**Six-wheel round navigation chassis**

**Who needs it**
- Robot labs and small integrators who buy from our catalogue. They bolt on a torso, a delivery body or an inspection mast, and want a base that already drives, steers and finds its way indoors.

**What it must do**
- Carry 100 kg at 1.2 m/s without driving off a stair edge.
- Turn on the spot in a 600 mm aisle.
- Climb and park on a 5 degree ramp with the full load, also with the power off.
- Cross a 20 mm step with the full load.
- Notice glass doors, and stop when its front touches a person.
- Have an emergency stop that works without software.
- Roll freely by hand when staff need to move it.
- Work 6 hours per charge at an average draw of 220 W from 24 V.

**Limits**
- 300 mm high at most, so that customers' bodies keep their height.
- 40 kg at most, for two people to lift.

**Must fit**
- Customers' bodies: four M8 bolts, front pair 158 mm apart, rear pair 156 mm, 105 mm between the pairs.
- Customers' equipment: 24 V through an XT60 plug, and Ethernet through RJ45.
- Our charging dock: two sprung fingers, one above the other, 24 mm apart, their middle 133 mm above the floor. The robot's contacts must be dead away from the dock.

**Business**
- 200 a year.
- Factory cost up to €4,500.
- We are a sheet-metal and machining shop with a small assembly bench. Tooling money for the whole product is €5,000. Two fitters build it with hand tools.

---

**What the load and the ramp ask**

I aim for 30 kg and carry 34 kg in the sums, to allow for cables and fittings. The robot then weighs 134 kg loaded. A 5 degree ramp pulls it back with 134 × 9.81 × sin 5° = 115 N. On two 165 mm wheels that is 4.7 N m each, for the motors while climbing and for the brakes while parked.

The aisle sets the plan. The robot may sweep a circle of less than 600 mm, bumper included.

**Where the driven pair goes**

I can drive the middle pair of wheels or a pair at the rear. With a 500 mm drum and the axle 150 mm behind its middle, the front would sweep a radius of 411 mm, and the aisle would have to be 822 mm wide. So the driven wheels stand on the centre line, 396 mm apart, with two casters ahead and two behind. The bumper stands 11 mm proud of the drum, so the robot sweeps 522 mm.

**Keeping grip both empty and loaded**

Six wheels on an uneven floor need some movement, or the driven pair hangs in the air. The simple answer is a spring over each driven wheel. But braking 134 kg at 1.45 m/s² asks 194 N. At a friction of 0.5 the driven tyres must then carry 388 N. An empty robot of 34 kg weighs only 334 N, so such springs would lift it off its casters.

Instead, each motor shares a rocker with the rear caster of its side. The pivot lies 105 mm behind the axle. The caster touches the floor 76 mm behind the pivot when driving ahead. A driven wheel therefore takes 76/181, or 42%, of what its pivot carries. A centred payload puts 138/243 of its weight on the pivots, which adds 0.42 × 0.568 × 981 = 234 N to the driven tyres. I estimate 440 N on them in all when loaded. With the load 40 mm ahead it is 372 N, short of the 388. A light spring of 50 N and 1.5 N/mm adds a little grip when empty. It is set once and serves every load.

The rocker swings from 7 degrees down to 10 degrees up, which moves the wheel 13 mm down and 18 mm up. Rubber stops end both ways.

**Rocker and pivot**

The rocker is milled from 6061-T6, 26 mm wide and 24 mm deep at the pivot. With the load 55 mm behind the middle, a driven wheel carries about 270 N. Doubled for a sill, and with the motor's 15 N m peak, the pivot section sees 540 × 105 + 15,000 = 71,700 N mm. Around the 12 mm bush bore the section modulus is 2,180 mm³, so the bending stress is 33 MPa against a yield of about 240. Flanged bushes run on a 10 mm steel bolt in a milled clevis. A cap with four M6 screws clamps the flatted 16 mm motor axle. The arm is too weak there: over the axle the spring seat's holes leave 10 × 7.5 mm, or 94 mm³. At 4 N m the screws pull 6,600 N a side on an 11 mm lever, which gives 770 MPa. It needs more metal over the axle, clear of the holes.

**Motors and brakes**

Between the upright's outer face and the tyre there are 70 mm. An in-line motor and gearbox of this rating is longer, and needs its own bearing housing. A bought 6.5 inch hub motor brings wheel, bearings and encoder in one piece, which also serves the cost aim. It gives 6 N m rated against 4.7, and 280 rpm against the 139 that 1.2 m/s needs. Its spring-applied brake holds 8 N m.

**Carrying the payload past the shell**

The payload stands on a 4 mm steel plate. Four hexagonal posts take it through the deck to a 5 mm steel frame, then two folded uprights take it down to a 5 mm base plate. The deck is only clamped under the posts, so the shell stays light and lifts off whole.

A moulded shell would look smoother, but a tool for a 500 mm part costs several times the €5,000 allowed. So the shell is 5052 aluminium: a rolled 2 mm wall welded to a 3 mm deck, with a bent strip as the rear housing. Brackets and the battery well are laser cut and folded. The small rubber bezels round the ultrasonic sensors are the only parts that need a mould of our own.

**Battery and height**

Six hours at 220 W is 1,320 Wh, which is a 24 V, 55 Ah pack. It weighs 7 kg and hangs between the wheels in a folded well, 30 mm above the floor. That leaves 10 mm over a 20 mm step. The electronics tray lies over it, with the inertial unit on the turning axis. The stop button tops out at 265 mm.

**Seeing edges, glass and people**

A bought dome lidar stands at the front. Six pairs of ultrasonic transducers, 90 mm apart round the front, find glass. A rubber safety edge covers the front rim.

Three infrared sensors look under the skirt, 10 degrees down. The front two meet the floor about 370 mm before the front casters' contact. The drive is held to 8 N m a wheel, or 194 N. With the full load that stops the robot at 1.45 m/s². From 0.9 m/s, with 50 ms of delay, it needs 0.05 × 0.9 + 0.81/2.9 = 0.32 m. From 1.2 m/s it needs 0.56 m, which is too far. So the speed limit falls from 1.2 m/s with 40 kg to 0.9 m/s with 100 kg wherever there may be a drop. At a friction of 0.5 the full load, 40 mm ahead, needs 0.34 m from 0.9 m/s and 0.58 m from 1.2 m/s. With 40 kg the driven tyres carry only 300 N: the robot then needs 0.42 m from 1.2 m/s, past the edge, so that limit must come down.

**Stop circuit, charging and cables**

The stop button's contacts hold the drive's run input directly. When they open, the drive brakes; a timer then cuts its relay and the brake coils. A release button feeds the brake coils separately, so staff can push the robot.

The dock contacts are nickel-plated brass in a phenolic block, and a dual diode keeps battery voltage off them. The motor leads leave through the hollow axle and rise in a loose loop to a clip on the upright, so the rocker can swing. All the shell's sensors share one plug, reached through the deck's hatch.

**Building and servicing it**

The base is welded first. Then come the rockers, casters, battery, drive and fuses, the tray, the upper frame and the shell. The posts go in from above and clamp the shell. To open the robot, a fitter takes off panel, plate, lidar trim and posts, pulls the panel's three plugs and the shell's one, and lifts the shell. The battery comes out downward, so the robot must stand on a raised support.

**Check against the brief**

- Payload of 100 kg: to be tested; the sums above cover only the rocker and the grip. The axle clamp must be mended first, and plate, frame and base plate worked out. Its centre must lie from 40 mm ahead of the middle to 55 mm behind it, and at most 200 mm over the plate. That is tight for a tall body. A higher centre could tip the robot, so casters and pivots must stand farther out, within the aisle's 600 mm circle; how far, a tilt test must show.
- 1.2 m/s with the full load: missed near drops, where it is 0.9 m/s. The motors reach 1.2 m/s elsewhere. To lift the limit, the front sensors must move up into the drum wall and look over 0.58 m ahead of the casters; from under the skirt, so flat a beam can't tell a 5 degree ramp from a drop. Test that they don't take a ramp for a drop. Stopping short of a stair edge is to be tested.
- 600 mm aisle: met, 522 mm swept. The wider stance and the larger casters need a bigger drum; that both fit under 600 mm is still to be drawn.
- 5 degree ramp: parking torque met, 4.7 N m against 8 braked. Climbing asks 4.7 N m plus rolling drag against 6 rated, which is close; that and the grip are to be tested.
- 20 mm step with the full load: missed in part. A 76 mm caster wheel needs a push of 1.9 times its load to climb from rest, so the robot needs a run of about 0.5 m/s. With the load 40 mm ahead I don't expect it to climb. Even with the load centred, the rear casters ask about 700 N from rest, against 220 N of grip. All four need larger wheels, sized by test, higher seats than the base plate and arms give, and more room to swivel.
- Glass, touch and emergency stop: provided, to be tested, but stopping without software is missed in part. The stop relies on the drive's own software until the relay opens, up to 2.3 s later; the drive needs a run input that works in hardware. After a touch the fully loaded robot still rolls on for 0.34 m from 0.9 m/s, far more than the rubber edge can give. A safety laser scanner must stop it before contact, seeing people over 0.58 m away at 1.2 m/s, or farther if it takes longer than the 50 ms reckoned; its cost and place are to be worked out. The rear housing hides about 20 degrees each side of straight back from the lidar, so reversing is held to 0.3 m/s. The rear rim needs a safety edge too, and a speed that stops within its give; check that the edge doesn't meet the dock before the fingers touch.
- Rolling by hand: missed in part. The brakes release only with the breaker on and charge in the battery; a flat robot needs its charger first. The brakes need one sprung hand release for both, within reach while pushing, and room for its levers, as they now sit close against the arms.
- 6 hours: 1,320/220 = 6.0 h with no reserve, to be tested. An aged pack falls short, so pack and well must grow.
- Height: met, 265 mm. Mass: to be weighed; I aim for 30 kg, and 34 kg with the allowance is still under 40.
- Customers' bolts and plugs: met, with 9 mm holes at the given places, an XT60 and an RJ45 outlet.
- Dock: met in position, 24 mm apart at 133 mm. Dead contacts: to be tested, as the diode still leaks about 10 µA; a bleed resistor must drain that.
- Factory cost and tooling: not costed. Bought hub motors, cut and folded sheet and a single small mould serve them. The safety scanner alone can take a large part of the €4,500, so it must be priced first. Whether two fitters can build 200 a year needs a timed trial build.

**Not yet in the model that follows**

- Holding up its release: scanner, rear edge, wider stance, stronger axle clamp, hardware run input, lower speed limit with 40 kg.
- Still owed to the brief: cliff sensors that sit higher and look farther, larger casters, hand release, larger battery pack and well, bleed resistor.

design.py (build123d, millimetres) builds the pieces and their assembly, and ends with product, the parts list, where each made piece names the folder of its shop programs. Its other words: bodies: what moves as one, the first standing still; joins: how the copies of a body hold; joints: a tree, each at 0 in the pose drawn; holds_by: the pair that keeps a setting, or hand, or load; stops: copies that meet at the end of a range; rolls: how it runs on the floor; springs: their two ends; cables: drawn only; order: each copy with the way it comes from, and how far; show: about six seconds of the product at work; along: threaded on before the wire is fixed; carries: the load of its use; yearly: how many are made in a year; spec: the ratings, loads, sizes and flows of such a product; drives: what moves each axis; tools: tool points with their payload. Part 1 of 3:

FILE: design.py
"""Six-wheel round navigation chassis: two hub motors on sprung rockers and four casters under a 500 mm drum. It drives toward -y; +x is its left."""

import math

from build123d import *


# ---------------------------------------------------------------- shell
DRUM_R, WALL_T, RIM_Z = 250, 2, 59
DECK_Z, DECK_T, DECK_EDGE_R = 209, 3, 2
WALL_H = DECK_Z - DECK_T - RIM_Z
SEAM_ANGLE = 135  # angles round the drum count from the front toward the left
SERVICE_W, SERVICE_H, SERVICE_Z = 140, 60, 133  # rear window
HOUSING_X, HOUSING_Y, HOUSING_R, HOUSING_H = 100, 76, 238, 34
HOUSING_LIP, HOUSING_LIP_ANGLE = 15, 20
HATCH_X, HATCH_Y, HATCH_FRONT_R, HATCH_REAR_R = 85, 53, 210, 226
SONAR_STEP, SONAR_Z, SONAR_PITCH = 90, DECK_Z - 63, 24
SONAR_ANGLES = [math.degrees((k - 2.5) * SONAR_STEP / DRUM_R) for k in range(6)]
BEZEL_D, BEZEL_T, BEZEL_HOLE, BEZEL_DEPTH, BEZEL_BARB, BEZEL_GRIP = 23.5, 1.8, 19, 8, 0.5, 0.4
CAN_D, CAN_H, CAN_PROUD, CAN_PINS = 16, 12, 1.5, 10
SONAR_BOARD_W, SONAR_BOARD_H, PCB_T, PCB_CORNER = 30, 54, 1.6, 2
SONAR_BOARD_R = DRUM_R + CAN_PROUD - CAN_H
BUMPER_H, BUMPER_DEPTH, BUMPER_ANGLE, BUMPER_TAPER, BUMPER_SPREAD = 20, 11, 82, 12, 6
BUMPER_LEAD_ANGLE, BUMPER_LEAD_HOLE = 65, 6
LIDAR_Y, LIDAR_D, LIDAR_H, DOME_R, LIDAR_TOP = -197, 60, 63, 25, DECK_Z + 35
LIDAR_Z, LIDAR_SCREW_PITCH, LIDAR_LEAD_Z = LIDAR_TOP - LIDAR_H, 28, 14
TRIM_W, TRIM_T, TRIM_HOLE, TRIM_SCREW_PITCH = 82, 1.5, 62, 72

# ---------------------------------------------------------------- payload plate and control panel
POST_AF, POST_H, POST_STUD, POST_TAP = 12, 35, 16, 15
POSTS = [(s * x, y) for x, y in ((75, -100), (111, 116)) for s in (1, -1)]
PLATE_Z, PLATE_T = DECK_Z + POST_H, 4
PLATE_FRONT, PLATE_REAR_R, PLATE_NOSE_X, PLATE_TAIL_X, PLATE_CORNER = -130, 238, 100, 124, 15
PLATE_SHOULDER = (54, 78)
PLATE_HOLES = {9: [(79, -44), (78, 61)], 5.5: [(112, 198)]}
PLATE_TAPS = [(77, -36), (37, 7), (37, 57), (62, 52)]
PLATE_SINK = 14.5
PLATE_WINDOW_X, PLATE_WINDOW_Y, PLATE_WINDOW_R = 76, 88, 221
PANEL_Z, PANEL_T, PANEL_X, PANEL_FRONT, PANEL_REAR_R = PLATE_Z + PLATE_T, 2, 90, 82, 233
PANEL_SCREWS = [(s * 84, y) for y in (96, 194) for s in (1, -1)]
VENT_L, VENT_W, VENT_BANKS, VENT_ROWS, VENT_FIRST = 28, 3, 4, 11, 94
VENT_BANK_PITCH, VENT_ROW_PITCH, VENT_WEB = 38, 7.3, 5
LEAD_HOLE_D, LEAD_HOLE_Y, SPARE_HOLE = 28, 151, (71, 178)
BUTTON_X, BUTTON_Y, BUTTON_D, STOP_D = 38, 196, 16, 19
BUTTON_TRAVEL, STOP_TRAVEL, SWITCH_DEPTH = 1.5, 3, 28
CUTOUT_PLAY = 0.5  # for the cut and the powder coat

# ---------------------------------------------------------------- frame
BASE_Z, BASE_T, BASE_R = 95, 5, 246
BASE_TOP = BASE_Z + BASE_T
UPRIGHT_X, UPRIGHT_T, UPRIGHT_REACH, UPRIGHT_FLANGE, UPRIGHT_WINDOW, UPRIGHT_NOTCH = 103, 3, 101, 30, (80, 56), (15, 9)
TAB_Y, TAB_L, TAB_PLAY = 90, 16, 0.6
GUSSET_Y, GUSSET_FOOT, GUSSET_HEAD, GUSSET_TAB_Z = 87, 60, 24, 30
GUSSET_RELIEF_D, GUSSET_RELIEF_Z = 20, 24  # the droop washer swings into this hole while the bump stop is squeezed
FRAME_T, FRAME_X, FRAME_BAR = 5, UPRIGHT_X + UPRIGHT_FLANGE, 30
FRAME_Z = DECK_Z - DECK_T - FRAME_T
FRAME_SCREW_X, FRAME_SCREW_YS, FRAME_SCREW_FLOAT, KEY_HOLE = 120, (-72, -32, 32, 72), 7.5, 6
WELL_X, WELL_Y, WELL_Z, WELL_T, WELL_FLANGE = 99, 81, 30, 3, 102
WELL_SCREW_X, STRAP_SCREW_X, WELL_SCREW_Y = 70, 12, 93
BATTERY_PLUG_Z, BATTERY_POWER_X, BATTERY_DATA_X, WELL_WINDOW = 70, 34, 4, (60, 20)
RISER_AT, RISER_HOLE, GROMMET_WALL, GROMMET_GRIP = (22, 117), (50, 18), 1.5, 0.25  # where the battery's leads come up through the base plate
BATTERY_SIZE, BATTERY_CORNER, BATTERY_Z, BATTERY_PLAY = (190, 154, 114), 4, WELL_Z + WELL_T, 2
STRAP_W, STRAP_T, STRAP_FOOT, PAD_L, PAD_Y, PAD_T, PAD_SQUEEZE = 44, 2, 100, 26, 60, 6, 2
STRAP_Z = BATTERY_Z + BATTERY_SIZE[2] + PAD_T - PAD_SQUEEZE
SPACER_H, TRAY_T, TRAY_X, TRAY_REAR, TRAY_NOSE_X, TRAY_FRONT = 55, 4, 94, 140, 56, -220
TRAY_Z = BASE_TOP + SPACER_H
TRAY_TOP = TRAY_Z + TRAY_T
SPACER_X, SPACER_YS = 86, (-200, -106, WELL_SCREW_Y)
SPACERS = [(s * SPACER_X, y) for y in SPACER_YS for s in (1, -1)]
BRACKET_T, BRACKET_W, BRACKET_LEG_X, BRACKET_FOOT_X, BRACKET_SCREW_PITCH = 3, 44, 30, 54, (92, 24)
REAR_Y, REAR_T, REAR_X, REAR_H, REAR_FOOT = 230, 2, 82, 94, 21
REAR_SCREWS = [(s * x, REAR_Y - 14) for x in (30, 75) for s in (1, -1)]
REAR_DEVICE_X, REAR_DEVICE_PITCH, SOCKET_DEPTH, RECEIVER_DEPTH = 52, 25, 20, 30
BREAKER_SIZE, BREAKER_STUD, BREAKER_STUD_H = (19, 44, 40), 12, 6
BLOCK_SIZE, BLOCK_SCREW_X = (80, 46, 12), 33
CONTACT_L, CONTACT_W, CONTACT_T, CONTACT_PITCH, CONTACT_SCREW_X, CONTACT_SUNK = 60, 14, 4, 24, 18, 3
SLEEVE_D, SLEEVE_PLAY, SLEEVE_L, CONTACT_SCREW_L = 7, 0.2, BLOCK_SIZE[2] - CONTACT_SUNK, 20
CONTACT_TOP = SLEEVE_L + CONTACT_T
LUG_WASHER_T, WAVE_WASHER_T = 0.8, 0.5
OUTLET_Y, OUTLET_T, OUTLET_X, OUTLET_H, OUTLET_FOOT = 82, 2, 83, 35, 42
OUTLET_SOCKET_X, OUTLET_SOCKET_Z, OUTLET_SCREW_X = 63, DECK_Z + 17, 15
SHELL_SOCKET_Y, SHELL_SOCKET_SIZE, SHELL_SOCKET_PITCH = 115, (22, 14, 12), 50
OUTLET_SCREWS = [(s * SHELL_SOCKET_PITCH / 2, SHELL_SOCKET_Y) for s in (1, -1)]

# ---------------------------------------------------------------- wheels and suspension
# Each swing arm is a rocker with a hub motor ahead of its pivot and a rear caster behind it, so the payload presses the drive wheels down:
# they carry 60% of the empty robot and a third of the loaded one. In pitch the body stands on the front casters and the pivots,
# which lie far back, under the rear posts. The load's centre belongs over the plate's mounting holes (see the limits above the cables).
WHEEL_D, TYRE_W, TYRE_CROWN, TYRE_GROOVES, WHEEL_X = 165, 45, 28, (4, 11), 198
AXLE_D, AXLE_FLAT, AXLE_Z = 16, 6.5, WHEEL_D / 2
RIM_D, STATOR_D, STACK, SLOTS, MAGNETS, COVER_SCREW_R = 132, 103, 26, 27, 30, 62
BRAKE_D, BRAKE_BORE, BRAKE_DISC_D, BRAKE_HUB_D, BRAKE_HUB_AF, BRAKE_FLAT = 90, 52, 78, 48, 43, 8.5
BRAKE_MAGNET_T, BRAKE_ARMATURE_T, BRAKE_DISC_T, BRAKE_PLATE_T, BRAKE_GAP, BRAKE_PILLAR_D, BRAKE_GLAND = 9.5, 2.5, 2.5, 2, 0.15, 5, 3
ARM_X, ARM_W, ARM_L, PIVOT_Z, BUMP, DROOP = 143, 26, 105, 70, 10, 7
AXLE_RISE = AXLE_Z - PIVOT_Z
ARM_BOSS_R, ARM_TOP, ARM_CORNER, CLAMP_L, CLAMP_GAP = 12, 28, 6.5, 46, 0.5
ARM_WAIST, ARM_BELLY = -64, (-68, 10)  # from the pivot: where its low top begins, and the ends of its flat belly
ARM_SOLE = AXLE_RISE - AXLE_FLAT + CLAMP_GAP
TAIL_TOP, TAIL_T, TAIL_HEEL, TAIL_L, TAIL_SCREW_PITCH = BASE_Z - PIVOT_Z, 18, 40, 44, 26
TAIL_SOLE = TAIL_TOP - TAIL_T
CAP_T, CAP_SCREW_PITCH, CAP_TAP = 12, (13, 30), 14
PIN_D, PIN_PLAY, BUSH_D, BUSH_L, BUSH_FLANGE = 10, 0.04, 12, 12, 1
CLEVIS_W, CLEVIS_L, CLEVIS_BRIDGE, CLEVIS_GAP = 48, 28, 6, ARM_W + 2 * BUSH_FLANGE + 0.2
CLEVIS_H, CLEVIS_SCREW_PITCH, CLEVIS_TAP = BASE_Z - PIVOT_Z, (38, 16), 10
DOWEL_D, DOWEL_SUNK, DOWEL_HOLE, DOWEL_HOLE_DEPTH = 4, 6, 3.97, 8
BOLT_AF, BOLT_HEAD, BOLT_THREAD, WASHER_T = 14, 5, 13, 1.6
BOLT_SHANK = CLEVIS_W - 0.1  # the nut draws the cheeks in by no more than this, so the arm stays free
# 1.5 N/mm and 50 N. The perch is set once, at the works, and serves every load.
SPRING_D, SPRING_WIRE, SPRING_COILS, SPRING_FREE, SPRING_FITTED = 38, 2.5, 6, 115, 81
SPRING_X = ARM_X + (ARM_W - SPRING_D) / 2  # flush with the arm's outer face, beside the brake
SEAT_D, SEAT_T, SPIGOT_D, SPIGOT_H, SEAT_PIN_D, SEAT_PIN_L, SEAT_PRESS = SPRING_D, 2, 32.5, 4, 8, 6, 0.04
SPRING_Z = PIVOT_Z + ARM_TOP + SEAT_T
PERCH_T, PERCH_SPIGOT_H, ROD_D, ROD_L, ROD_COLLAR_D, ROD_COLLAR_H = 6, 6, 12, 67, 18, 3
BUFFER_H, BUFFER_STUD, BUMP_STOP_D = 10, 10, 15
# A shoulder screw stands in each arm and rises through a slot in the base plate; the rubber ring under its head ends the droop
DROOP_Y, DROOP_SHOULDER_D, DROOP_SHOULDER_L, DROOP_THREAD, DROOP_TAP_DEPTH, DROOP_SLOT = 63, 8, 40, 11, 13, (22, 10)
DROOP_STOP_D, DROOP_STOP_H, DROOP_STOP_GRIP, DROOP_WASHER_T = 24, 13, 0.4, 2
DROOP_HEAD_Z = PIVOT_Z + ARM_BOSS_R + DROOP_SHOULDER_L
ROD_THREAD, ROD_TAPS = 60.5, {6: 13, 4: 12}  # the rod's outer thread, and the depths of those in its top and foot
CASTER_D, CASTER_W, CASTER_TRAIL, CASTER_PLATE, CASTER_PLATE_T, CASTER_PITCH = 76, 24, 20, 66, 3, 50
CASTER_FRONT, CASTER_REAR, CASTER_SEAT_T, CASTER_SEAT_L = (110, -158), (92, 161), 10, CASTER_PLATE
CASTER_SEAT_TIP_R = 6  # the seat's inner end keeps close to its screws, to swing past the breaker
CASTERS = {"front left": (1, CASTER_FRONT), "front right": (-1, CASTER_FRONT), "rear left": (1, CASTER_REAR), "rear right": (-1, CASTER_REAR)}
# The base plate's bay for a wheel, its arm and the rear caster, from front to rear; a tongue stands into it for the clevis
BAY_X, BAY_WHEEL_X, BAY_TONGUE_X, BAY_CASTER_X, BAY_END_X = 108, 172, 169, 55, 90
BAY_MOUTH, BAY_FRONT, BAY_ARM, BAY_TONGUE, BAY_CASTER = -124, -92, -52, (48, 80, 121), 200
DROOP_NOSE = 3  # on the tongue's rear edge: the arm's tail lands on it once the droop ring is squeezed, and keeps the droop screw off its slot's end

# ---------------------------------------------------------------- electrics
COMPUTER_AT, COMPUTER_SIZE, COMPUTER_PITCH = (0, 78), (128, 110, 40), (140, 80)
ROUTER_AT, ROUTER_SIZE, ROUTER_PITCH = (0, -58), (100, 48, 28), (112, 28)
IMU_SIZE, IMU_PITCH, IMU_GLAND = (36, 36, 12), (28, 28), 20
DRIVE_AT, DRIVE_SIZE, DRIVE_PITCH = (0, -151), (150, 97, 31), (120, 85)
FUSES_AT, FUSES_SIZE, FUSES_EAR, FUSES_WALL, FUSES_LID = (-8, 160), (92, 56, 17), (-26, -34), (2, 10), 8
LID_CATCH_Y, LID_CATCH_Z, LID_BARB = 20, 10, 0.6
MAIN_POST_X, MAIN_POST_YS, BRANCH_POST_Y, BRANCH_POST_PITCH = 37, (-19, 1), 21, 12
RELAY_AT, RELAY_SIZE, RELAY_PITCH, RELAY_STUD_X = (-150, -105), (30, 26, 35), 44, 10
DIODE_X, DIODE_Z, DIODE_SIZE, DIODE_PITCH, DIODE_STUD_PITCH = FUSES_AT[0], 178, (44, 24, 12), 56, 14
# The cliff sensors look out from under the skirt, 10 degrees down. Two meet the floor 510 ahead of the middle, one in each drive wheel's track; the third looks back.
CLIFF_FRONT, CLIFF_SPLAY, CLIFF_REAR_Y, CLIFF_PITCH, CLIFF_TILT, CLIFF_LEAD, CLIFF_LEAD_HOLE = (36, -214), 29, 218, 37, 80, (0, -207), 11
CLIFF_T, CLIFF_W, CLIFF_HEEL, CLIFF_KNEE, CLIFF_SEAT, CLIFF_LEG = 2, 48, 6, 17, 37, 46
BOARD_AT, BOARD_SIZE, STANDOFF_D, STANDOFF_H = (0, -126), (160, 76), 4.2, 10
BOARD_HOLES = [(s * x, y) for x, y in ((66, -34), (50, 34)) for s in (1, -1)]
BOARD_Z = TRAY_Z + STANDOFF_H
EAR_T = 2
LANE_Z, LANE_CLIP_Y, MOTOR_CLIP_Y, MOTOR_CLIP_Z = TRAY_TOP + 27, 36, 58, 168
SHELL_LEAD_R, SHELL_LEAD_DROP, SHELL_CLIP_ANGLES = 225, 6, (-75, -100, -125, -150)
CLIP_W, CLIP_MOUTH, CLIP_WALL, CLIP_HOLE = 8, (5.6, 29), 1.2, 4.8
# Headers of the control board, from its middle
HEADERS = {
    "right brake": (-68, -26), "shell": (-68, -17), "release": (-68, -7), "contactor": (-68, 3), "supply": (-68, 14), "battery": (-68, 24), "cliff rear": (-68, 32),
    "left brake": (68, -26), "power": (68, -15), "homing": (68, -5), "dock": (68, 5), "stop": (68, 19),
    "lidar": (-32, -33), "cliff right": (-5, -33), "cliff left": (5, -33), "drive": (30, -33),
    "router": (-40, 33), "computer": (-20, 33), "serial": (20, 33),
}
SONAR_HEADER_X = 12
# Plugs: width, height, depth in the socket, length outside it. Each job has a shape of its own, so that none mates with a neighbour's socket.
PLUGS = {
    "Power plug": (21, 10, 7, 18), "Phase plug": (19, 7, 7, 12), "Encoder plug": (14, 4, 4, 6), "Control plug": (13, 5, 4, 6), "Coil plug": (6, 5, 4, 6),
    "Computer plug": (10, 7, 6, 12), "Router plug": (7, 7, 6, 6), "Serial plug": (16, 6, 5, 10), "USB plug": (12, 4.5, 9, 14), "Ethernet plug": (11.7, 6.6, 8, 14),
    "Stop plug": (10, 4, 4, 6), "Switch plug": (7, 6, 4, 6), "Shell plug": (9, 6, 6, 8), "Signal plug": (8, 4, 4, 6),
}
PLUG_GRIP = 0.06

CLEAR = {3: 3.4, 4: 4.5, 5: 5.5, 6: 6.6, 8: 9}
PITCH = {3: 0.5, 4: 0.7, 5: 0.8, 6: 1, 8: 1.25, 12: 1.75, 16: 1, 19: 1}
RELIEF_D, RELIEF_W = 6.4, 2  # behind an M8 stud
LEAD_IN = 0.4
EDGE_BREAK = 0.4  # on the cut edges that a hand meets
WELD_NUTS = {6: (11, 5, 8), 8: (14, 6.5, 10.5)}  # DIN 929: across flats, height, hole for the pilot
LOCK_NUTS = {4: (7, 3.2, 5), 6: (10, 5.2, 7), 8: (13, 6.8, 9.2)}  # ISO 10511: across flats, height of the hexagon, height over the nylon ring
SINK = 2.24  # ISO 10642 head, in thread diameters
LOW = (Align.CENTER, Align.CENTER, Align.MIN)
HIGH = (Align.CENTER, Align.CENTER, Align.MAX)
CUT = Mode.SUBTRACT
SIDES = (1, -1)
X, Y, Z = Vector(1, 0, 0), Vector(0, 1, 0), Vector(0, 0, 1)


# ================================================================ helpers
def grid(pitch, at=(0, 0)):
    """The four corners of a hole pattern."""
    return [(at[0] + i * pitch[0] / 2, at[1] + j * pitch[1] / 2) for i in SIDES for j in SIDES]


def mirrored(points):
    return [(s * x, y) for x, y in points for s in SIDES]


def polar(radius, angle, z=0):
    """A place round the drum."""
    return Vector(radius * math.sin(math.radians(angle)), -radius * math.cos(math.radians(angle)), z)


def radial(radius, angle, z):
    """A plane on the drum: z points outward and y up."""
    return Plane(polar(radius, angle, z), x_dir=polar(1, angle + 90), z_dir=polar(1, angle))


def facing(at, way):
    return Location(Plane(at, x_dir=Y if abs(way.X) > 0.5 else X, z_dir=way))


def outline(corners, plane=Plane.XY):
    """A sketch through corners (u, v) or (u, v, radius)."""
    with BuildSketch(plane) as sketch:
        with BuildLine():
            Polyline(*[c[:2] for c in corners], close=True)
        make_face()
        for u, v, *radius in corners:
            if radius:
                fillet(sketch.vertices().sort_by_distance((u, v, 0))[0], radius[0])
    return sketch.sketch


def folded(line, thickness, plane):
    """The section of sheet folded along a middle line; the inside radius is one thickness."""
    points = [Vector(*p) for p in line]
    ways = [(b - a).normalized() for a, b in zip(points, points[1:])]
    faces = []
    for side in SIDES:
        shifts = [Z.cross(w) * (side * thickness / 2) for w in ways]
        bends = [(*tuple(p + (m + n) / (1 + a.dot(b)))[:2], thickness * (1 if a.cross(b).Z * side > 0 else 2)) for p, m, n, a, b in zip(points[1:], shifts, shifts[1:], ways, ways[1:])]
        faces += [tuple(points[0] + shifts[0])[:2], *bends, tuple(points[-1] + shifts[-1])[:2]][::side]
    return outline(faces, plane)


def turn(profile, mode=Mode.ADD):
    """Revolves corners (r, z) about z."""
    revolve(outline(profile, Plane.XZ), Axis.Z, mode=mode)


def rod(d, z0, z1, at=((0, 0),), mode=Mode.ADD):
    with Locations(*[(x, y, z0) for x, y in at]):
        Cylinder(d / 2, z1 - z0, align=LOW, mode=mode)


def bore(d, z0, z1, at=((0, 0),)):
    rod(d, z0, z1, at, CUT)


def slab(w, l, z0, z1, r=0, at=((0, 0),), mode=Mode.ADD):
    with BuildSketch(Plane.XY.offset(z0)) as sketch:
        with Locations(*at):
            RectangleRounded(w, l, r) if r else Rectangle(w, l)
    extrude(sketch.sketch, z1 - z0, mode=mode)


def hexagon(across_flats, z0, z1, mode=Mode.ADD):
    with BuildSketch(Plane.XY.offset(z0)) as sketch:
        RegularPolygon(across_flats / 2, 6, major_radius=False)
    extrude(sketch.sketch, z1 - z0, mode=mode)


def tapped(d, depth, places):
    """Blind threads, down from each place, with the tap drill three pitches deeper."""
    core = (d - PITCH[d]) / 2
    floor = depth + 3 * PITCH[d]
    with BuildPart(mode=Mode.PRIVATE) as tool:
        turn([(0, 0), (d / 2, 0), (d / 2, -depth), (core, -depth), (core, -floor), (0, -floor - core * math.tan(math.radians(20)))])
    with Locations(*places):
        add(tool.part, mode=CUT)


def stud(z, length):
    """Corners of an M8 stud under a shoulder at z, with its relief and chamfer."""
    r, root, tip = 4, RELIEF_D / 2, z - length
    return [(root, z), (root, z - RELIEF_W), (r, z - RELIEF_W), (r, tip + r - root), (root, tip), (0, tip)]


def countersunk(d, top, thickness, at, head=None):
    with Locations(*[(x, y, top) for x, y in at]):
        CounterSinkHole(CLEAR[d] / 2, (head or SINK * d) / 2, thickness, 90)


# ================================================================ shell
def make_drum_wall():
    with BuildPart() as wall:
        rod(2 * DRUM_R, 0, WALL_H)
        bore(2 * (DRUM_R - WALL_T), 0, WALL_H)
        chamfer(wall.edges().group_by(Axis.Z)[0], EDGE_BREAK)
        for angle in SONAR_ANGLES:
            with BuildSketch(radial(DRUM_R, angle, SONAR_Z - RIM_Z)):
                with GridLocations(0, SONAR_PITCH, 1, 2):
                    Circle(BEZEL_HOLE / 2)
            extrude(amount=-2 * WALL_T, mode=CUT)
        with BuildSketch(radial(DRUM_R, BUMPER_LEAD_ANGLE, BUMPER_H / 2)):
            Circle(BUMPER_LEAD_HOLE / 2)
        extrude(amount=-2 * WALL_T, mode=CUT)
        with BuildPart(mode=CUT):  # service window, with edges square to the rolled sheet
            spread = math.degrees(SERVICE_W / DRUM_R)
            side = Plane(polar(DRUM_R, 180 - spread / 2, SERVICE_Z - RIM_Z), x_dir=polar(1, 180 - spread / 2), z_dir=polar(1, 90 - spread / 2))
            with BuildSketch(side):
                Rectangle(4 * WALL_T, SERVICE_H)
            revolve(axis=Axis.Z, revolution_arc=spread)
        skin = wall.faces().sort_by(SortBy.AREA)[-1]
        chamfer(skin.inner_wires().sort_by(SortBy.LENGTH)[-1].edges(), EDGE_BREAK)
    return wall.part


def make_deck():
    with BuildPart() as deck:
        rod(2 * DRUM_R, 0, DECK_T)
        fillet(deck.edges().group_by(Axis.Z)[-1], DECK_EDGE_R)
        with BuildSketch() as hatch:
            Circle(HATCH_REAR_R)
            with Locations((0, HATCH_Y + HATCH_FRONT_R)):
                Circle(HATCH_FRONT_R, mode=Mode.INTERSECT)
            Rectangle(2 * HATCH_X, 2 * DRUM_R, mode=Mode.INTERSECT)
            fillet(hatch.vertices(), 2)
        extrude(amount=DECK_T, mode=CUT)
        bore(LIDAR_D + 6, 0, DECK_T, [(0, LIDAR_Y)])
        bore(CLEAR[8], 0, DECK_T, POSTS)
        bore(3, 0, DECK_T, TRIM_SCREWS)
    return deck.part


def make_housing():
    slope = math.radians(HOUSING_LIP_ANGLE)

    def plan(inset):
        x = HOUSING_X - inset
        y = HOUSING_Y + inset / math.cos(slope) - inset * math.tan(slope)
        with BuildSketch() as sketch:
            add(outline([(0, y - x * math.tan(slope)), (x, y), (x, DRUM_R), (-x, DRUM_R), (-x, y)]))
            Circle(HOUSING_R - inset, mode=Mode.INTERSECT)
            fillet([v for v in sketch.vertices() if abs(v.X) > x - 0.1], 2 * WALL_T - inset)
        return sketch.sketch

    with BuildPart() as housing:
        extrude(plan(0), HOUSING_H)
        extrude(plan(WALL_T), HOUSING_H, mode=CUT)
        tip = Vector(HOUSING_X, HOUSING_Y) - X.rotate(Axis.Z, HOUSING_LIP_ANGLE) * HOUSING_LIP
        across = Y.rotate(Axis.Z, HOUSING_LIP_ANGLE) * 4 * WALL_T
        mouth = [(0, 0), tuple(tip - across)[:2], tuple(tip + across)[:2]]
        extrude(outline(mouth + [(-x, y) for x, y in mouth[:0:-1]]), HOUSING_H, dir=Z, mode=CUT)
    return housing.part


def make_lidar_trim():
    with BuildPart() as trim:
        slab(TRIM_W, TRIM_W, 0, TRIM_T, 3)
        bore(TRIM_HOLE, 0, TRIM_T)
        bore(CLEAR[3], 0, TRIM_T, grid((TRIM_SCREW_PITCH, TRIM_SCREW_PITCH)))
    return trim.part


def make_bezel():
    seat, sleeve, catch = (CAN_D - BEZEL_GRIP) / 2, BEZEL_HOLE / 2, -WALL_T - 0.3
    with BuildPart() as bezel:
        turn([(seat, BEZEL_T, 0.4), (BEZEL_D / 2, BEZEL_T, 1.3), (BEZEL_D / 2, 0), (sleeve, 0), (sleeve, catch), (sleeve + BEZEL_BARB, catch),
              (sleeve + BEZEL_BARB, catch - 0.5), (sleeve - 0.3, -BEZEL_DEPTH), (seat + 0.4, -BEZEL_DEPTH), (seat, -BEZEL_DEPTH + 1)])
    return bezel.part


def make_transducer():
    with BuildPart() as can:
        turn([(0, 0), (CAN_D / 2, 0), (CAN_D / 2, CAN_H, 0.4), (CAN_D / 2 - 1.1, CAN_H), (CAN_D / 2 - 1.1, CAN_H - 3), (0, CAN_H - 3)])
        rod(0.8, -PCB_T - 1, 0, mirrored([(CAN_PINS / 2, 0)]))
    return can.part


def make_transducer_horn():
    r = CAN_D / 2 - 1.1
    with BuildPart() as horn:
        turn([(0, CAN_H - 3), (r, CAN_H - 3), (r, CAN_H - 0.8), (r - 1, CAN_H - 0.8), (r - 2, CAN_H - 1.6), (4, CAN_H - 1), (0.6, CAN_H - 2.4), (0, CAN_H - 2.4)])
    return horn.part


def make_sonar_board():
    with BuildPart() as board:
        slab(SONAR_BOARD_W, SONAR_BOARD_H, 0, PCB_T, PCB_CORNER)
        bore(1, 0, PCB_T, grid((CAN_PINS, SONAR_PITCH)))
    return board.part


def make_safety_edge():
    def section(angle, depth):
        plane = Plane(polar(DRUM_R, angle), x_dir=polar(1, angle), z_dir=polar(1, angle - 90))
        height = BUMPER_H + BUMPER_SPREAD * (1 - depth / BUMPER_DEPTH)
        foot, crown, top = min(2.5, depth / 2), min(7, depth / 2 + 2), height - depth / 10
        with BuildSketch(plane) as sketch:
            with BuildLine():
                Polyline((foot, 0), (0, 0), (0, height), (foot, height), (foot, top))
                Spline((foot, top), (depth * 0.82, top - crown / 2), (depth, top / 2), (depth * 0.82, crown / 3), (foot, 0))
            make_face()
        return sketch.sketch

    full = BUMPER_ANGLE - BUMPER_TAPER
    with BuildPart() as edge:
        revolve(section(-full, BUMPER_DEPTH), Axis.Z, 2 * full)
        for side in SIDES:  # the ends spread where they are pressed flat and sealed
            loft([section(side * (full + BUMPER_TAPER * k / 6), BUMPER_DEPTH - (BUMPER_DEPTH - 2) * (k / 6) ** 2) for k in range(7)])
    return edge.part


# ================================================================ payload plate and control panel
def make_post():
    with BuildPart() as post:
        hexagon(POST_AF, 0, POST_H)
        corner = POST_AF / 2 + 1
        turn([(0, 0), (corner - 1.2, 0), (corner, 0.7), (corner, POST_H - 0.7), (corner - 1.2, POST_H), (0, POST_H)], Mode.INTERSECT)
        turn([(0, 0), *stud(0, POST_STUD)])
        tapped(8, POST_TAP, [(0, 0, POST_H)])
    return post.part


def make_payload_plate():
    half = [(PLATE_NOSE_X, PLATE_FRONT, PLATE_CORNER), (PLATE_NOSE_X, PLATE_SHOULDER[0], PLATE_CORNER), (PLATE_TAIL_X, PLATE_SHOULDER[1], PLATE_CORNER), (PLATE_TAIL_X, DRUM_R)]
    with BuildPart() as plate:
        with BuildSketch() as shape:
            add(outline(half + [(-x, *rest) for x, *rest in half[::-1]]))
            Circle(PLATE_REAR_R, mode=Mode.INTERSECT)
            fillet(shape.vertices().group_by(Axis.Y)[-1], 2)
        extrude(amount=PLATE_T)
        with BuildSketch() as window:
            with Locations((0, PLATE_WINDOW_Y)):
                Rectangle(2 * PLATE_WINDOW_X, DRUM_R, align=(Align.CENTER, Align.MIN))
            Circle(PLATE_WINDOW_R, mode=Mode.INTERSECT)
            fillet(window.vertices(), 4)
        extrude(amount=PLATE_T, mode=CUT)
        for d, points in PLATE_HOLES.items():
            bore(d, 0, PLATE_T, mirrored(points))
        chamfer(plate.faces().filter_by(Plane.XY).edges(), EDGE_BREAK)
        bore(3, 0, PLATE_T, mirrored(PLATE_TAPS))
        bore(4, 0, PLATE_T, PANEL_SCREWS)
        countersunk(8, PLATE_T, PLATE_T, POSTS, PLATE_SINK)
    return plate.part


def vents():
    """Each slot's middle and length; those beside the lead hole are shorter."""
    keep = LEAD_HOLE_D / 2 + VENT_WEB
    for row in range(VENT_ROWS):
        y = VENT_FIRST + row * VENT_ROW_PITCH
        for bank in range(VENT_BANKS // 2):
            outer = (bank + 0.5) * VENT_BANK_PITCH + VENT_L / 2
            inner = max(outer - VENT_L, round(math.sqrt(max(keep**2 - (y - LEAD_HOLE_Y) ** 2, 0))))
            for side in SIDES:
                yield side * (outer + inner) / 2, y, outer - inner


def make_control_panel():
    with BuildPart() as panel:
        with BuildSketch() as shape:
            with Locations((0, PANEL_FRONT)):
                Rectangle(2 * PANEL_X, DRUM_R, align=(Align.CENTER, Align.MIN))
            Circle(PANEL_REAR_R, mode=Mode.INTERSECT)
            fillet(shape.vertices(), 3)
        extrude(amount=PANEL_T)
        with BuildSketch():
            for x, y, length in vents():
                with Locations((x, y)):
                    SlotOverall(length, VENT_W)
        extrude(amount=PANEL_T, mode=CUT)
        bore(LEAD_HOLE_D, 0, PANEL_T, [(0, LEAD_HOLE_Y)])
        bore(5, 0, PANEL_T, mirrored([SPARE_HOLE]))
        bore(STOP_D + CUTOUT_PLAY, 0, PANEL_T, [(0, BUTTON_Y)])
        bore(BUTTON_D + CUTOUT_PLAY, 0, PANEL_T, mirrored([(BUTTON_X, BUTTON_Y)]))
        bore(CLEAR[4], 0, PANEL_T, PANEL_SCREWS)
    return panel.part


# ================================================================ frame
def make_base_plate():
    front, wide, rear = BAY_TONGUE
    nose_x, nose_y = ARM_X - ARM_W / 2, rear + DROOP_NOSE
    bay = [(DRUM_R, BAY_MOUTH), (BAY_WHEEL_X, BAY_FRONT, 10), (BAY_WHEEL_X, BAY_ARM, 4), (BAY_X, BAY_ARM, 4), (BAY_X, front, 4), (ARM_X + ARM_W / 2, front, 4), (BAY_TONGUE_X, wide, 10), (BAY_TONGUE_X, nose_y, 2),
           (nose_x + DROOP_NOSE, nose_y, 2), (nose_x, rear, 4), (BAY_CASTER_X, rear, 10), (BAY_CASTER_X, BAY_CASTER, 10), (BAY_END_X, BAY_CASTER, 6), (BAY_END_X, DRUM_R), (DRUM_R, DRUM_R)]
    with BuildPart() as base:
        with BuildSketch() as shape:
            Circle(BASE_R)
            for s in SIDES:
                add(outline([(s * x, *rest) for x, *rest in bay[::s]]), mode=CUT)
            fillet([v for v in shape.vertices() if math.hypot(v.X, v.Y) > BASE_R - 0.1], 3)
        extrude(amount=BASE_T)
        slab(BATTERY_SIZE[0] + 2 * BATTERY_PLAY, BATTERY_SIZE[1] + 2 * BATTERY_PLAY, 0, BASE_T, BATTERY_CORNER + BATTERY_PLAY, mode=CUT)
        slab(UPRIGHT_T + TAB_PLAY, TAB_L + TAB_PLAY, 0, BASE_T, at=grid((2 * UPRIGHT_X + UPRIGHT_T, 2 * TAB_Y)), mode=CUT)
        with BuildSketch():
            with Locations(RISER_AT):
                SlotOverall(*RISER_HOLE)
            with Locations(*DROOP_SCREWS):
                SlotOverall(*DROOP_SLOT, rotation=90)
        extrude(amount=BASE_T, mode=CUT)
        bore(CLIFF_LEAD_HOLE, 0, BASE_T, [CLIFF_LEAD])
        for d, points in BASE_TAPS.items():
            bore(d, 0, BASE_T, points)
        bore(WELD_NUTS[6][2], 0, BASE_T, FRONT_CASTER_SCREWS)
        bore(CLEAR[5], 0, BASE_T, CLEVIS_SCREWS)
        bore(DOWEL_D + 0.1, 0, BASE_T, DOWELS)
    return base.part


def make_upright():
    """The web stands in y-z, with its inner face on x = 0. It serves on either side."""
    t, height = UPRIGHT_T, FRAME_Z - BASE_TOP
    with BuildPart() as upright:
        extrude(folded([(t / 2, 0), (t / 2, height - t / 2), (UPRIGHT_FLANGE, height - t / 2)], t, Plane.XZ), UPRIGHT_REACH, both=True)
        slab(t, TAB_L, 1 - BASE_T, 0, at=[(t / 2, s * TAB_Y) for s in SIDES])
        with BuildSketch(Plane.YZ):
            with Locations((0, height / 2 - 2)):
                RectangleRounded(*UPRIGHT_WINDOW, 12)
            with Locations(*mirrored([(GUSSET_Y, GUSSET_TAB_Z)])):
                Rectangle(t + TAB_PLAY, TAB_L + TAB_PLAY)
            with Locations(*mirrored([(LANE_CLIP_Y, LANE_Z - BASE_TOP), (MOTOR_CLIP_Y, MOTOR_CLIP_Z - BASE_TOP)])):
                Circle(CLIP_HOLE / 2)
        extrude(amount=t, mode=CUT)
        bore(FRAME_SCREW_FLOAT, height - t, height, [(FRAME_SCREW_X - UPRIGHT_X, y) for y in FRAME_SCREW_YS])  # wide enough for what the welding moves
        bore(SEAT_D + 4, height - t, height, [(SPRING_X - UPRIGHT_X, 0)])  # lets the spring perch by
        slab(*(2 * v for v in UPRIGHT_NOTCH), height - t, height, 3, [(UPRIGHT_FLANGE, s * UPRIGHT_REACH) for s in SIDES], CUT)  # lets a key reach the clevis screws
    return upright.part


def make_gusset():
    """It props the base plate's tongue against the upright, whose outer face is x = 0."""
    t, height = UPRIGHT_T, FRAME_Z - BASE_TOP - UPRIGHT_T
    low, high = GUSSET_TAB_Z - TAB_L / 2, GUSSET_TAB_Z + TAB_L / 2
    corners = [(6, 0), (GUSSET_FOOT, 0), (GUSSET_FOOT, 8, 4), (GUSSET_HEAD, height), (4, height), (0, height - 4), (0, high), (0.5 - t, high), (0.5 - t, low), (0, low), (0, 6)]
    with BuildPart() as gusset:
        with BuildSketch(Plane.XZ):
            add(outline(corners))
            with Locations((ARM_X - UPRIGHT_X - t, GUSSET_RELIEF_Z)):
                Circle(GUSSET_RELIEF_D / 2, mode=CUT)
        extrude(amount=t / 2, both=True)
    return gusset.part


def make_upper_frame():
    front, rear = POSTS[0][1] - FRAME_BAR / 2, POSTS[2][1] + FRAME_BAR / 2
    ear = SPRING_X + FRAME_BAR / 2
    half = [(FRAME_X, front, 15), (FRAME_X, -34, 10), (ear, -12, 10), (ear, 12, 10), (FRAME_X, 34, 10), (FRAME_X, rear, 12)]
    with BuildPart() as frame:
        extrude(outline(half + [(-x, y, r) for x, y, r in half[::-1]]), FRAME_T)
        slab(2 * UPRIGHT_X, rear - front - 2 * FRAME_BAR, 0, FRAME_T, 20, [(0, (front + rear) / 2)], CUT)
        bore(WELD_NUTS[8][2], 0, FRAME_T, POSTS)
        bore(KEY_HOLE, 0, FRAME_T, UNDER_FRAME)
        bore(4, 0, FRAME_T, OUTLET_SCREWS)
        countersunk(6, FRAME_T, FRAME_T, FRAME_SCREWS + ROD_PLACES)
    return frame.part


def make_battery_well():
    """It is screwed under the base plate. The battery is unplugged from below, at the window in the rear wall, and comes out downward."""
    t, lip = WELL_T, BASE_Z - WELL_Z - WELL_T / 2
    x, y = WELL_X - t / 2, WELL_Y - t / 2
    with BuildPart() as well:
        extrude(folded([(-WELL_FLANGE, lip), (-y, lip), (-y, t / 2), (y, t / 2), (y, lip), (WELL_FLANGE, lip)], t, Plane.YZ), WELL_X - 3 * t, both=True)
        extrude(folded([(-x, lip - 3), (-x, t / 2), (x, t / 2), (x, lip - 3)], t, Plane.XZ), WELL_Y - 3 * t, both=True)
        bore(CLEAR[5], lip - t, lip + t, WELL_SCREWS)
        slab(12, 20, lip - t, lip + t, 2, mirrored([(SPACER_X, WELL_SCREW_Y + 5)]), CUT)  # for the studs of the tray's rear spacers
        with BuildSketch(Plane.XZ.offset(-WELL_Y)):
            with Locations((RISER_AT[0], BATTERY_PLUG_Z - WELL_Z)):
                RectangleRounded(*WELL_WINDOW, 4)
        extrude(amount=t, mode=CUT)
    return well.part


def make_battery_strap():
    t, y = STRAP_T, BATTERY_SIZE[1] / 2 + BATTERY_PLAY + STRAP_T / 2
    top = STRAP_Z - BASE_TOP + t / 2
    with BuildPart() as strap:
        extrude(folded([(-STRAP_FOOT, t / 2), (-y, t / 2), (-y, top), (y, top), (y, t / 2), (STRAP_FOOT, t / 2)], t, Plane.YZ), STRAP_W / 2, both=True)
        bore(CLEAR[4], 0, t, STRAP_SCREWS)
    return strap.part


def make_battery_pad():
    with BuildPart() as pad:
        slab(STRAP_W - 4, PAD_L, 0, PAD_T, 3)
    return pad.part


def make_electronics_tray():
    half = [(TRAY_NOSE_X, TRAY_FRONT, 10), (TRAY_X, SPACERS[0][1] - 7, 6), (TRAY_X, TRAY_REAR, 8)]
    with BuildPart() as tray:
        extrude(outline(half + [(-x, y, r) for x, y, r in half[::-1]]), TRAY_T)
        slab(100, 76, 0, TRAY_T, 12, [COMPUTER_AT], CUT)
        bore(CLEAR[5], 0, TRAY_T, SPACERS)
        bore(STANDOFF_D, 0, TRAY_T, BOARD_SCREWS)
        bore(KEY_HOLE, 0, TRAY_T, DRIVE_SCREWS)
        bore(CLIFF_LEAD_HOLE, 0, TRAY_T, [CLIFF_LEAD])
        for d, points in TRAY_TAPS.items():
            bore(d, 0, TRAY_T, points)
    return tray.part


def make_lidar_bracket():
    t = BRACKET_T
    x, top = BRACKET_LEG_X + t / 2, LIDAR_Z - TRAY_TOP - t / 2
    with BuildPart() as bracket:
        extrude(folded([(-BRACKET_FOOT_X, t / 2), (-x, t / 2), (-x, top), (x, top), (x, t / 2), (BRACKET_FOOT_X, t / 2)], t, Plane.XZ), BRACKET_W / 2, both=True)
        bore(CLEAR[4], 0, t, grid(BRACKET_SCREW_PITCH))
        bore(CLEAR[3], top - t, top + t, LIDAR_SCREWS)
    return bracket.part


def make_rear_panel():
    """The outer face lies on y = 0."""
    t, middle = REAR_T, SERVICE_Z - BASE_TOP
    with BuildPart() as panel:
        extrude(folded([(-REAR_FOOT, t / 2), (-t / 2, t / 2), (-t / 2, REAR_H)], t, Plane.YZ), REAR_X, both=True)
        bore(CLEAR[4], 0, t, [(x, y - REAR_Y) for x, y in REAR_SCREWS])
        with BuildSketch(Plane.XZ.shift_origin((0, 0, middle))):
            RectangleRounded(2 * CONTACT_SCREW_X + 16, CONTACT_PITCH + 16, 4)
            with Locations(*BLOCK_SCREWS, *[(DIODE_X + x, DIODE_Z - SERVICE_Z) for x, _ in DIODE_EARS]):
                Circle(CLEAR[4] / 2)
            with Locations((REAR_DEVICE_X, 0)):
                Rectangle(BREAKER_SIZE[0] + CUTOUT_PLAY, BREAKER_SIZE[1] + CUTOUT_PLAY)
            with Locations(*[(-REAR_DEVICE_X, s * REAR_DEVICE_PITCH / 2) for s in SIDES]):
                Circle((BUTTON_D + CUTOUT_PLAY) / 2)
        extrude(amount=t, mode=CUT)
    return panel.part


def make_contact_block():
    """A brass sleeve in each hole takes the screw's pull and the current, so that no joint is clamped through the plastic."""
    w, h, t = BLOCK_SIZE
    with BuildPart() as block:
        slab(w, h, 0, t, 4)
        slab(CONTACT_L + CUTOUT_PLAY, CONTACT_W + CUTOUT_PLAY, t - CONTACT_SUNK, t, 3.5, [(0, s * CONTACT_PITCH / 2) for s in SIDES], CUT)
        bore(SLEEVE_D + SLEEVE_PLAY, 0, t, CONTACT_SCREWS)
        countersunk(4, t, t, BLOCK_SCREWS)
    return block.part


def make_charging_contact():
    with BuildPart() as contact:
        slab(CONTACT_L, CONTACT_W, 0, CONTACT_T, 3.5)
        countersunk(4, CONTACT_T, CONTACT_T, mirrored([(CONTACT_SCREW_X, 0)]))
    return contact.part


def make_outlet_bracket():
    """The front face lies on y = 0."""
    t = OUTLET_T
    with BuildPart() as bracket:
        extrude(folded([(OUTLET_FOOT, t / 2), (t / 2, t / 2), (t / 2, OUTLET_H)], t, Plane.YZ), OUTLET_X, both=True)
        bore(CLEAR[4], 0, t, [(x, y - OUTLET_Y) for x, y in OUTLET_SCREWS])
        bore(KEY_HOLE, 0, t, [(x, y - OUTLET_Y) for x, y in UNDER_FRAME if y > 0])
        with BuildSketch(Plane.XZ.shift_origin((0, 0, OUTLET_SOCKET_Z - FRAME_Z - FRAME_T))):
            with Locations(*mirrored([(OUTLET_SOCKET_X, 0)])):
                RectangleRounded(21.2, 13.2, 1.5)
                with GridLocations(2 * OUTLET_SCREW_X, 0, 2, 1):
                    Circle(CLEAR[3] / 2)
        extrude(amount=-t, mode=CUT)
    return bracket.part


def cliff_seat():
    """The back of a cliff bracket's leg, where the sensor sits; z points away from the floor."""
    tilt = math.radians(CLIFF_TILT)
    along, back = Vector(0, math.cos(tilt), -math.sin(tilt)), Vector(0, math.sin(tilt), math.cos(tilt))
    return Plane(Vector(0, -CLIFF_KNEE, -CLIFF_T / 2) + along * CLIFF_SEAT + back * CLIFF_T / 2, x_dir=X, z_dir=back)


def make_cliff_bracket():
    """The foot lies under z = 0, with its screws on the x axis."""
    t, tilt = CLIFF_T, math.radians(CLIFF_TILT)
    tip = (CLIFF_LEG * math.cos(tilt) - CLIFF_KNEE, -CLIFF_LEG * math.sin(tilt) - t / 2)
    with BuildPart() as bracket:
        extrude(folded([(CLIFF_HEEL, -t / 2), (-CLIFF_KNEE, -t / 2), tip], t, Plane.YZ), CLIFF_W / 2, both=True)
        bore(CLEAR[3], -t, 0, CLIFF_EARS)
        with BuildSketch(cliff_seat()):
            SlotOverall(26, 9)
            with Locations(*CLIFF_EARS):
                Circle(3 / 2)
        extrude(amount=-t, mode=CUT)
    return bracket.part


# ================================================================ suspension
def arm_outline():
    """The arm seen from the side, about its pivot: the axle's clamp, the waist under the base plate, the tail beside the caster."""
    r, corner, nose, neck = ARM_BOSS_R, ARM_CORNER, -ARM_L - CLAMP_L / 2, 5 - ARM_L + CLAMP_L / 2
    root, end = CASTER_REAR[1] - ARM_L - CASTER_PLATE / 2, CASTER_REAR[1] - ARM_L + TAIL_L / 2
    return outline([(nose, ARM_SOLE, 1), (neck, ARM_SOLE, corner), *[(y, -r, 10) for y in ARM_BELLY], (TAIL_HEEL, TAIL_SOLE, 20), (end, TAIL_SOLE, 3),
                    (end, TAIL_TOP, 1), (root, TAIL_TOP, 2), (root, r, corner), (ARM_WAIST, r, corner), (neck, ARM_TOP, 4), (nose, ARM_TOP, 3)])


def make_swing_arm():
    with BuildPart() as arm:
        with BuildSketch(Plane.YZ):
            add(arm_outline())
            with Locations((-ARM_L, AXLE_RISE - AXLE_D / 2)):
                SlotCenterToCenter(AXLE_D, AXLE_D + 0.04, 90, mode=CUT)
            Circle(BUSH_D / 2, mode=CUT)
        extrude(amount=ARM_W / 2, both=True)
        chamfer([e for e in arm.edges().filter_by(GeomType.CIRCLE) if abs(e.radius - BUSH_D / 2) < 0.01], LEAD_IN)
        bore(SEAT_PIN_D, AXLE_RISE, ARM_TOP, SEAT_PINS)
        tapped(6, CAP_TAP, [facing((x, y, ARM_SOLE), -Z) for x, y in grid(CAP_SCREW_PITCH, (0, -ARM_L))])
        bore(8, -ARM_BOSS_R, TAIL_TOP, TAIL_TAPS)
        tapped(6, DROOP_TAP_DEPTH, [(*DROOP_TAP, ARM_BOSS_R)])
    return arm.part


def make_caster_seat():
    """About the caster's middle. The caster is screwed under it, and its ear onto the arm's tail."""
    half, ear = CASTER_SEAT_L / 2, ARM_X - CASTER_REAR[0] + ARM_W / 2
    tip = CASTER_PITCH / 2 + CASTER_SEAT_TIP_R
    corners = [(-tip, tip, CASTER_SEAT_TIP_R), (half, half, 10), (ear, TAIL_L / 2, 4)]
    with BuildPart() as seat:
        extrude(outline([(x, -y, r) for x, y, r in corners] + corners[::-1]), CASTER_SEAT_T)
        bore(6, 0, CASTER_SEAT_T, grid((CASTER_PITCH, CASTER_PITCH)))
        bore(CLEAR[8], 0, CASTER_SEAT_T, SEAT_EAR)
    return seat.part


def make_axle_cap():
    with BuildPart() as cap:
        slab(ARM_W, CLAMP_L, 0, CAP_T, 3)
        bore(CLEAR[6], 0, CAP_T, grid(CAP_SCREW_PITCH))
    return cap.part


def clevis_outline():
    half = CLEVIS_L / 2
    return outline([(-half, CLEVIS_H), (-half, -ARM_BOSS_R, ARM_BOSS_R), (half, -ARM_BOSS_R, ARM_BOSS_R), (half, CLEVIS_H)])

def make_clevis():
    """The bolt comes in from -x."""
    with BuildPart() as clevis:
        extrude(Plane.YZ * clevis_outline(), CLEVIS_W / 2, both=True)
        slab(CLEVIS_GAP, CLEVIS_L, -ARM_BOSS_R, CLEVIS_H - CLEVIS_BRIDGE, mode=CUT)
        with Locations(facing((-CLEVIS_W / 2, 0, 0), -X)):
            CounterSinkHole(PIN_D / 2, PIN_D / 2 + LEAD_IN, CLEVIS_W, 90)
        tapped(5, CLEVIS_TAP, [(x, y, CLEVIS_H) for x, y in grid(CLEVIS_SCREW_PITCH)])
        bore(DOWEL_HOLE, CLEVIS_H - DOWEL_HOLE_DEPTH, CLEVIS_H, mirrored([(CLEVIS_SCREW_PITCH[0] / 2, 0)]))
    return clevis.part


def make_pivot_bolt():
    """The head stands on z = 0."""
    r = (PIN_D - PIN_PLAY) / 2
    with BuildPart() as bolt:
        hexagon(BOLT_AF, 0, BOLT_HEAD)
        turn([(0, 0), (BOLT_AF / 2 + 1.2, 0), (BOLT_AF / 2 + 1.2, BOLT_HEAD - 0.8), (BOLT_AF / 2 - 0.2, BOLT_HEAD), (0, BOLT_HEAD)], Mode.INTERSECT)
        turn([(0, 0), (r, 0), (r, 0.3 - BOLT_SHANK), (r - 0.3, -BOLT_SHANK), *stud(-BOLT_SHANK, BOLT_THREAD)])
    return bolt.part


def make_bush():
    r = BUSH_D / 2 + 0.02
    with BuildPart() as bush:
        turn([(PIN_D / 2, BUSH_FLANGE - 0.3), (PIN_D / 2 + 0.3, BUSH_FLANGE), (9, BUSH_FLANGE), (9, 0), (r, 0), (r, BUSH_FLANGE - BUSH_L + 0.8), (r - 0.4, BUSH_FLANGE - BUSH_L), (PIN_D / 2, BUSH_FLANGE - BUSH_L)])
    return bush.part


def make_spring_seat():
    pin, top = (SEAT_PIN_D + SEAT_PRESS) / 2, SEAT_T + SPIGOT_H
    with BuildPart() as seat:
        turn([(0, -SEAT_PIN_L), (pin - 0.5, -SEAT_PIN_L), (pin, 0.5 - SEAT_PIN_L), (pin, 0), (SEAT_D / 2, 0), (SEAT_D / 2, SEAT_T), (SPIGOT_D / 2, SEAT_T), (SPIGOT_D / 2, top - 1), (SPIGOT_D / 2 - 1, top), (0, top)])
    return seat.part


def make_spring_perch():
    """The spring bears on z = 0; the rim is knurled."""
    r = SEAT_D / 2
    with BuildPart() as perch:
        turn([(ROD_D / 2, -PERCH_SPIGOT_H), (SPIGOT_D / 2 - 1, -PERCH_SPIGOT_H), (SPIGOT_D / 2, 1 - PERCH_SPIGOT_H), (SPIGOT_D / 2, 0), (r, 0), (r, PERCH_T - 0.5), (r - 0.5, PERCH_T), (ROD_D / 2, PERCH_T)])
    return perch.part


def make_spring_rod():
    """It hangs from z = 0."""
    r = ROD_D / 2
    with BuildPart() as stem:
        turn([(0, 0), (ROD_COLLAR_D / 2 - 0.5, 0), (ROD_COLLAR_D / 2, -0.5), (ROD_COLLAR_D / 2, -ROD_COLLAR_H), (r, -ROD_COLLAR_H), (r, 1 - ROD_L), (r - 1, -ROD_L), (0, -ROD_L)])
        tapped(6, ROD_TAPS[6], [(0, 0, 0)])
        tapped(4, ROD_TAPS[4], [facing((0, 0, -ROD_L), -Z)])
    return stem.part


def make_spring():
    with BuildPart() as spring:
        rod(SPRING_D, 0, SPRING_FITTED)
        bore(SPRING_D - 2 * SPRING_WIRE, 0, SPRING_FITTED)
    return spring.part


def make_bump_stop():
    with BuildPart() as buffer:
        turn([(0, BUFFER_STUD), (2, BUFFER_STUD), (2, 0), (BUMP_STOP_D / 2, 0), (BUMP_STOP_D / 2, -BUFFER_H, 1), (0, -BUFFER_H)])
    return buffer.part


def make_droop_screw():
    """An ISO 7379 shoulder screw; its head stands on z = 0."""
    r, foot, tip = DROOP_SHOULDER_D / 2, -DROOP_SHOULDER_L, -DROOP_SHOULDER_L - DROOP_THREAD
    with BuildPart() as screw:
        turn([(0, tip), (2.4, tip), (3, tip + 0.6), (3, foot), (r, foot), (r, 0), (6.5, 0), (6.5, 4.9), (5.9, 5.5), (0, 5.5)])
        hexagon(4, 2.2, 5.5, CUT)
    return screw.part


# ================================================================ hub motor, about its axis: z = 0 in the tyre's middle, +z outward, +x down
AXLE_SHOULDER, AXLE_END = ARM_X + ARM_W / 2 - WHEEL_X, ARM_X - ARM_W / 2 - WHEEL_X
RIM_FACE = 2 - TYRE_W / 2
INNER_BEARING_Z, OUTER_BEARING_Z = -24, 10
BRAKE_BACK = AXLE_SHOULDER + 1.5
BRAKE_FACE = BRAKE_BACK + BRAKE_MAGNET_T
BRAKE_DISC_Z = BRAKE_FACE + BRAKE_ARMATURE_T + BRAKE_GAP
BRAKE_PLATE_Z = BRAKE_DISC_Z + BRAKE_DISC_T + BRAKE_GAP
BRAKE_PILLARS = [tuple(polar((BRAKE_D + BRAKE_DISC_D) / 4, 120 * k + 90))[:2] for k in range(3)]


def make_motor_axle():
    with BuildPart() as axle:
        turn([(5, AXLE_END), (AXLE_D / 2 - 0.5, AXLE_END), (AXLE_D / 2, AXLE_END + 0.5), (AXLE_D / 2, AXLE_SHOULDER), (10, AXLE_SHOULDER), (10, INNER_BEARING_Z + 12), (12, INNER_BEARING_Z + 12),
              (12, 8), (9.5, 8), (9.5, OUTER_BEARING_Z), (7.5, OUTER_BEARING_Z), (7.5, OUTER_BEARING_Z + 9), (0, OUTER_BEARING_Z + 9), (0, 0), (5, 0)])
        slab(4, AXLE_D, AXLE_END, AXLE_SHOULDER, at=[(AXLE_FLAT + 2, 0)], mode=CUT)
        slab(4, AXLE_D, AXLE_SHOULDER, BRAKE_FACE, at=[(BRAKE_FLAT + 2, 0)], mode=CUT)  # takes the brake's torque
        with Locations(facing((12, 0, -5), X)):  # the leads come out beside the stator
            Hole(4, 12)
    return axle.part


def make_motor_stator():
    with BuildPart() as stator:
        with BuildSketch():
            Circle(STATOR_D / 2)
            Circle(STATOR_D / 2 - 2, mode=CUT)
            with PolarLocations(STATOR_D / 2, SLOTS, 180 / SLOTS):
                Rectangle(6, 2, mode=CUT)
            with PolarLocations(42, SLOTS):
                Rectangle(17, 4)
            Circle(35)
            Circle(30, mode=CUT)
        extrude(amount=STACK / 2, both=True)
        turn([(12, 0), (15, 0), (15, 2), (30, 2), (30, 5), (15, 5), (15, 8), (12, 8)])
        bore(10, 0, 8, [tuple(polar(22.5, 60 * k))[:2] for k in range(6)])
    return stator.part


def make_motor_winding():
    with BuildPart() as coil:
        with BuildSketch(Plane.YZ.offset(36)):
            RectangleRounded(7.8, STACK + 7, 3.5)
            Rectangle(4, STACK, mode=CUT)
        extrude(amount=13)
    with BuildPart() as winding:
        with PolarLocations(0, SLOTS):
            add(coil.part)
        turn([(34, STACK / 2 + 1), (37, STACK / 2 + 1), (37, STACK / 2 + 3), (34, STACK / 2 + 3)])
    return winding.part


def make_motor_sensor_board():
    """Hall sensors and the encoder's read head."""
    z = -STACK / 2 - 3.5
    with BuildPart() as board:
        revolve(Rot(Z=-55) * outline([(36, z), (49, z), (49, z - 1.6), (36, z - 1.6)], Plane.XZ), Axis.Z, 110)
        slab(8, 12, z - 1.6, z, at=[(32.5, 0)])
        slab(3, 6, z, z + 2, at=[(30.5, 0)])
    return board.part


def make_motor_encoder_ring():
    with BuildPart() as ring:
        turn([(25, -18), (28, -18), (28, -13), (25, -13)])
    return ring.part


def make_motor_magnet_ring():
    with BuildPart() as ring:
        with BuildSketch():
            Circle(58)
            Circle(STATOR_D / 2 + 0.6, mode=CUT)
            with PolarLocations(STATOR_D / 2 + 1.5, MAGNETS):
                Rectangle(4, 1, mode=CUT)
        extrude(amount=STACK / 2 + 1, both=True)
    return ring.part


def make_motor_rim():
    r, face = RIM_D / 2, TYRE_W / 2
    with BuildPart() as rim:
        turn([(58, RIM_FACE), (r, RIM_FACE), (r, face - 2), (r - 4, face), (24, face), (20, face + 1), (0, face + 1), (0, face - 1.5), (14, face - 1.5), (14, OUTER_BEARING_Z + 9), (16, OUTER_BEARING_Z + 9),
              (16, OUTER_BEARING_Z), (20, OUTER_BEARING_Z), (23, face - 4), (55, face - 4), (58, face - 7)])
        bore(4, RIM_FACE, RIM_FACE + 9, COVER_SCREWS)
    return rim.part


def brake_hub(play=0):
    """The square on the motor's cover that turns the brake disc."""
    with BuildSketch() as square:
        Circle(BRAKE_HUB_D / 2 + play)
        Rectangle(BRAKE_HUB_AF + 2 * play, BRAKE_HUB_AF + 2 * play, mode=Mode.INTERSECT)
    return square.sketch


def make_motor_cover():
    z, back = INNER_BEARING_Z, RIM_FACE - 2.5
    with BuildPart() as cover:
        extrude(Pos(Z=z - 6) * brake_hub(), back - z + 6)
        turn([(0, back), (RIM_D / 2, back), (RIM_D / 2, RIM_FACE), (58, RIM_FACE), (58, RIM_FACE + 2), (55, RIM_FACE + 2), (55, RIM_FACE), (25, RIM_FACE), (25, z + 12), (0, z + 12)])
        turn([(0, z - 6), (15, z - 6), (15, z - 1), (18, z - 1), (18, z), (21, z), (21, z + 12), (0, z + 12)], CUT)
        with Locations(*[facing((x, y, back), -Z) for x, y in COVER_SCREWS]):
            CounterSinkHole(2.1, 3.5, 3, 90)
    return cover.part
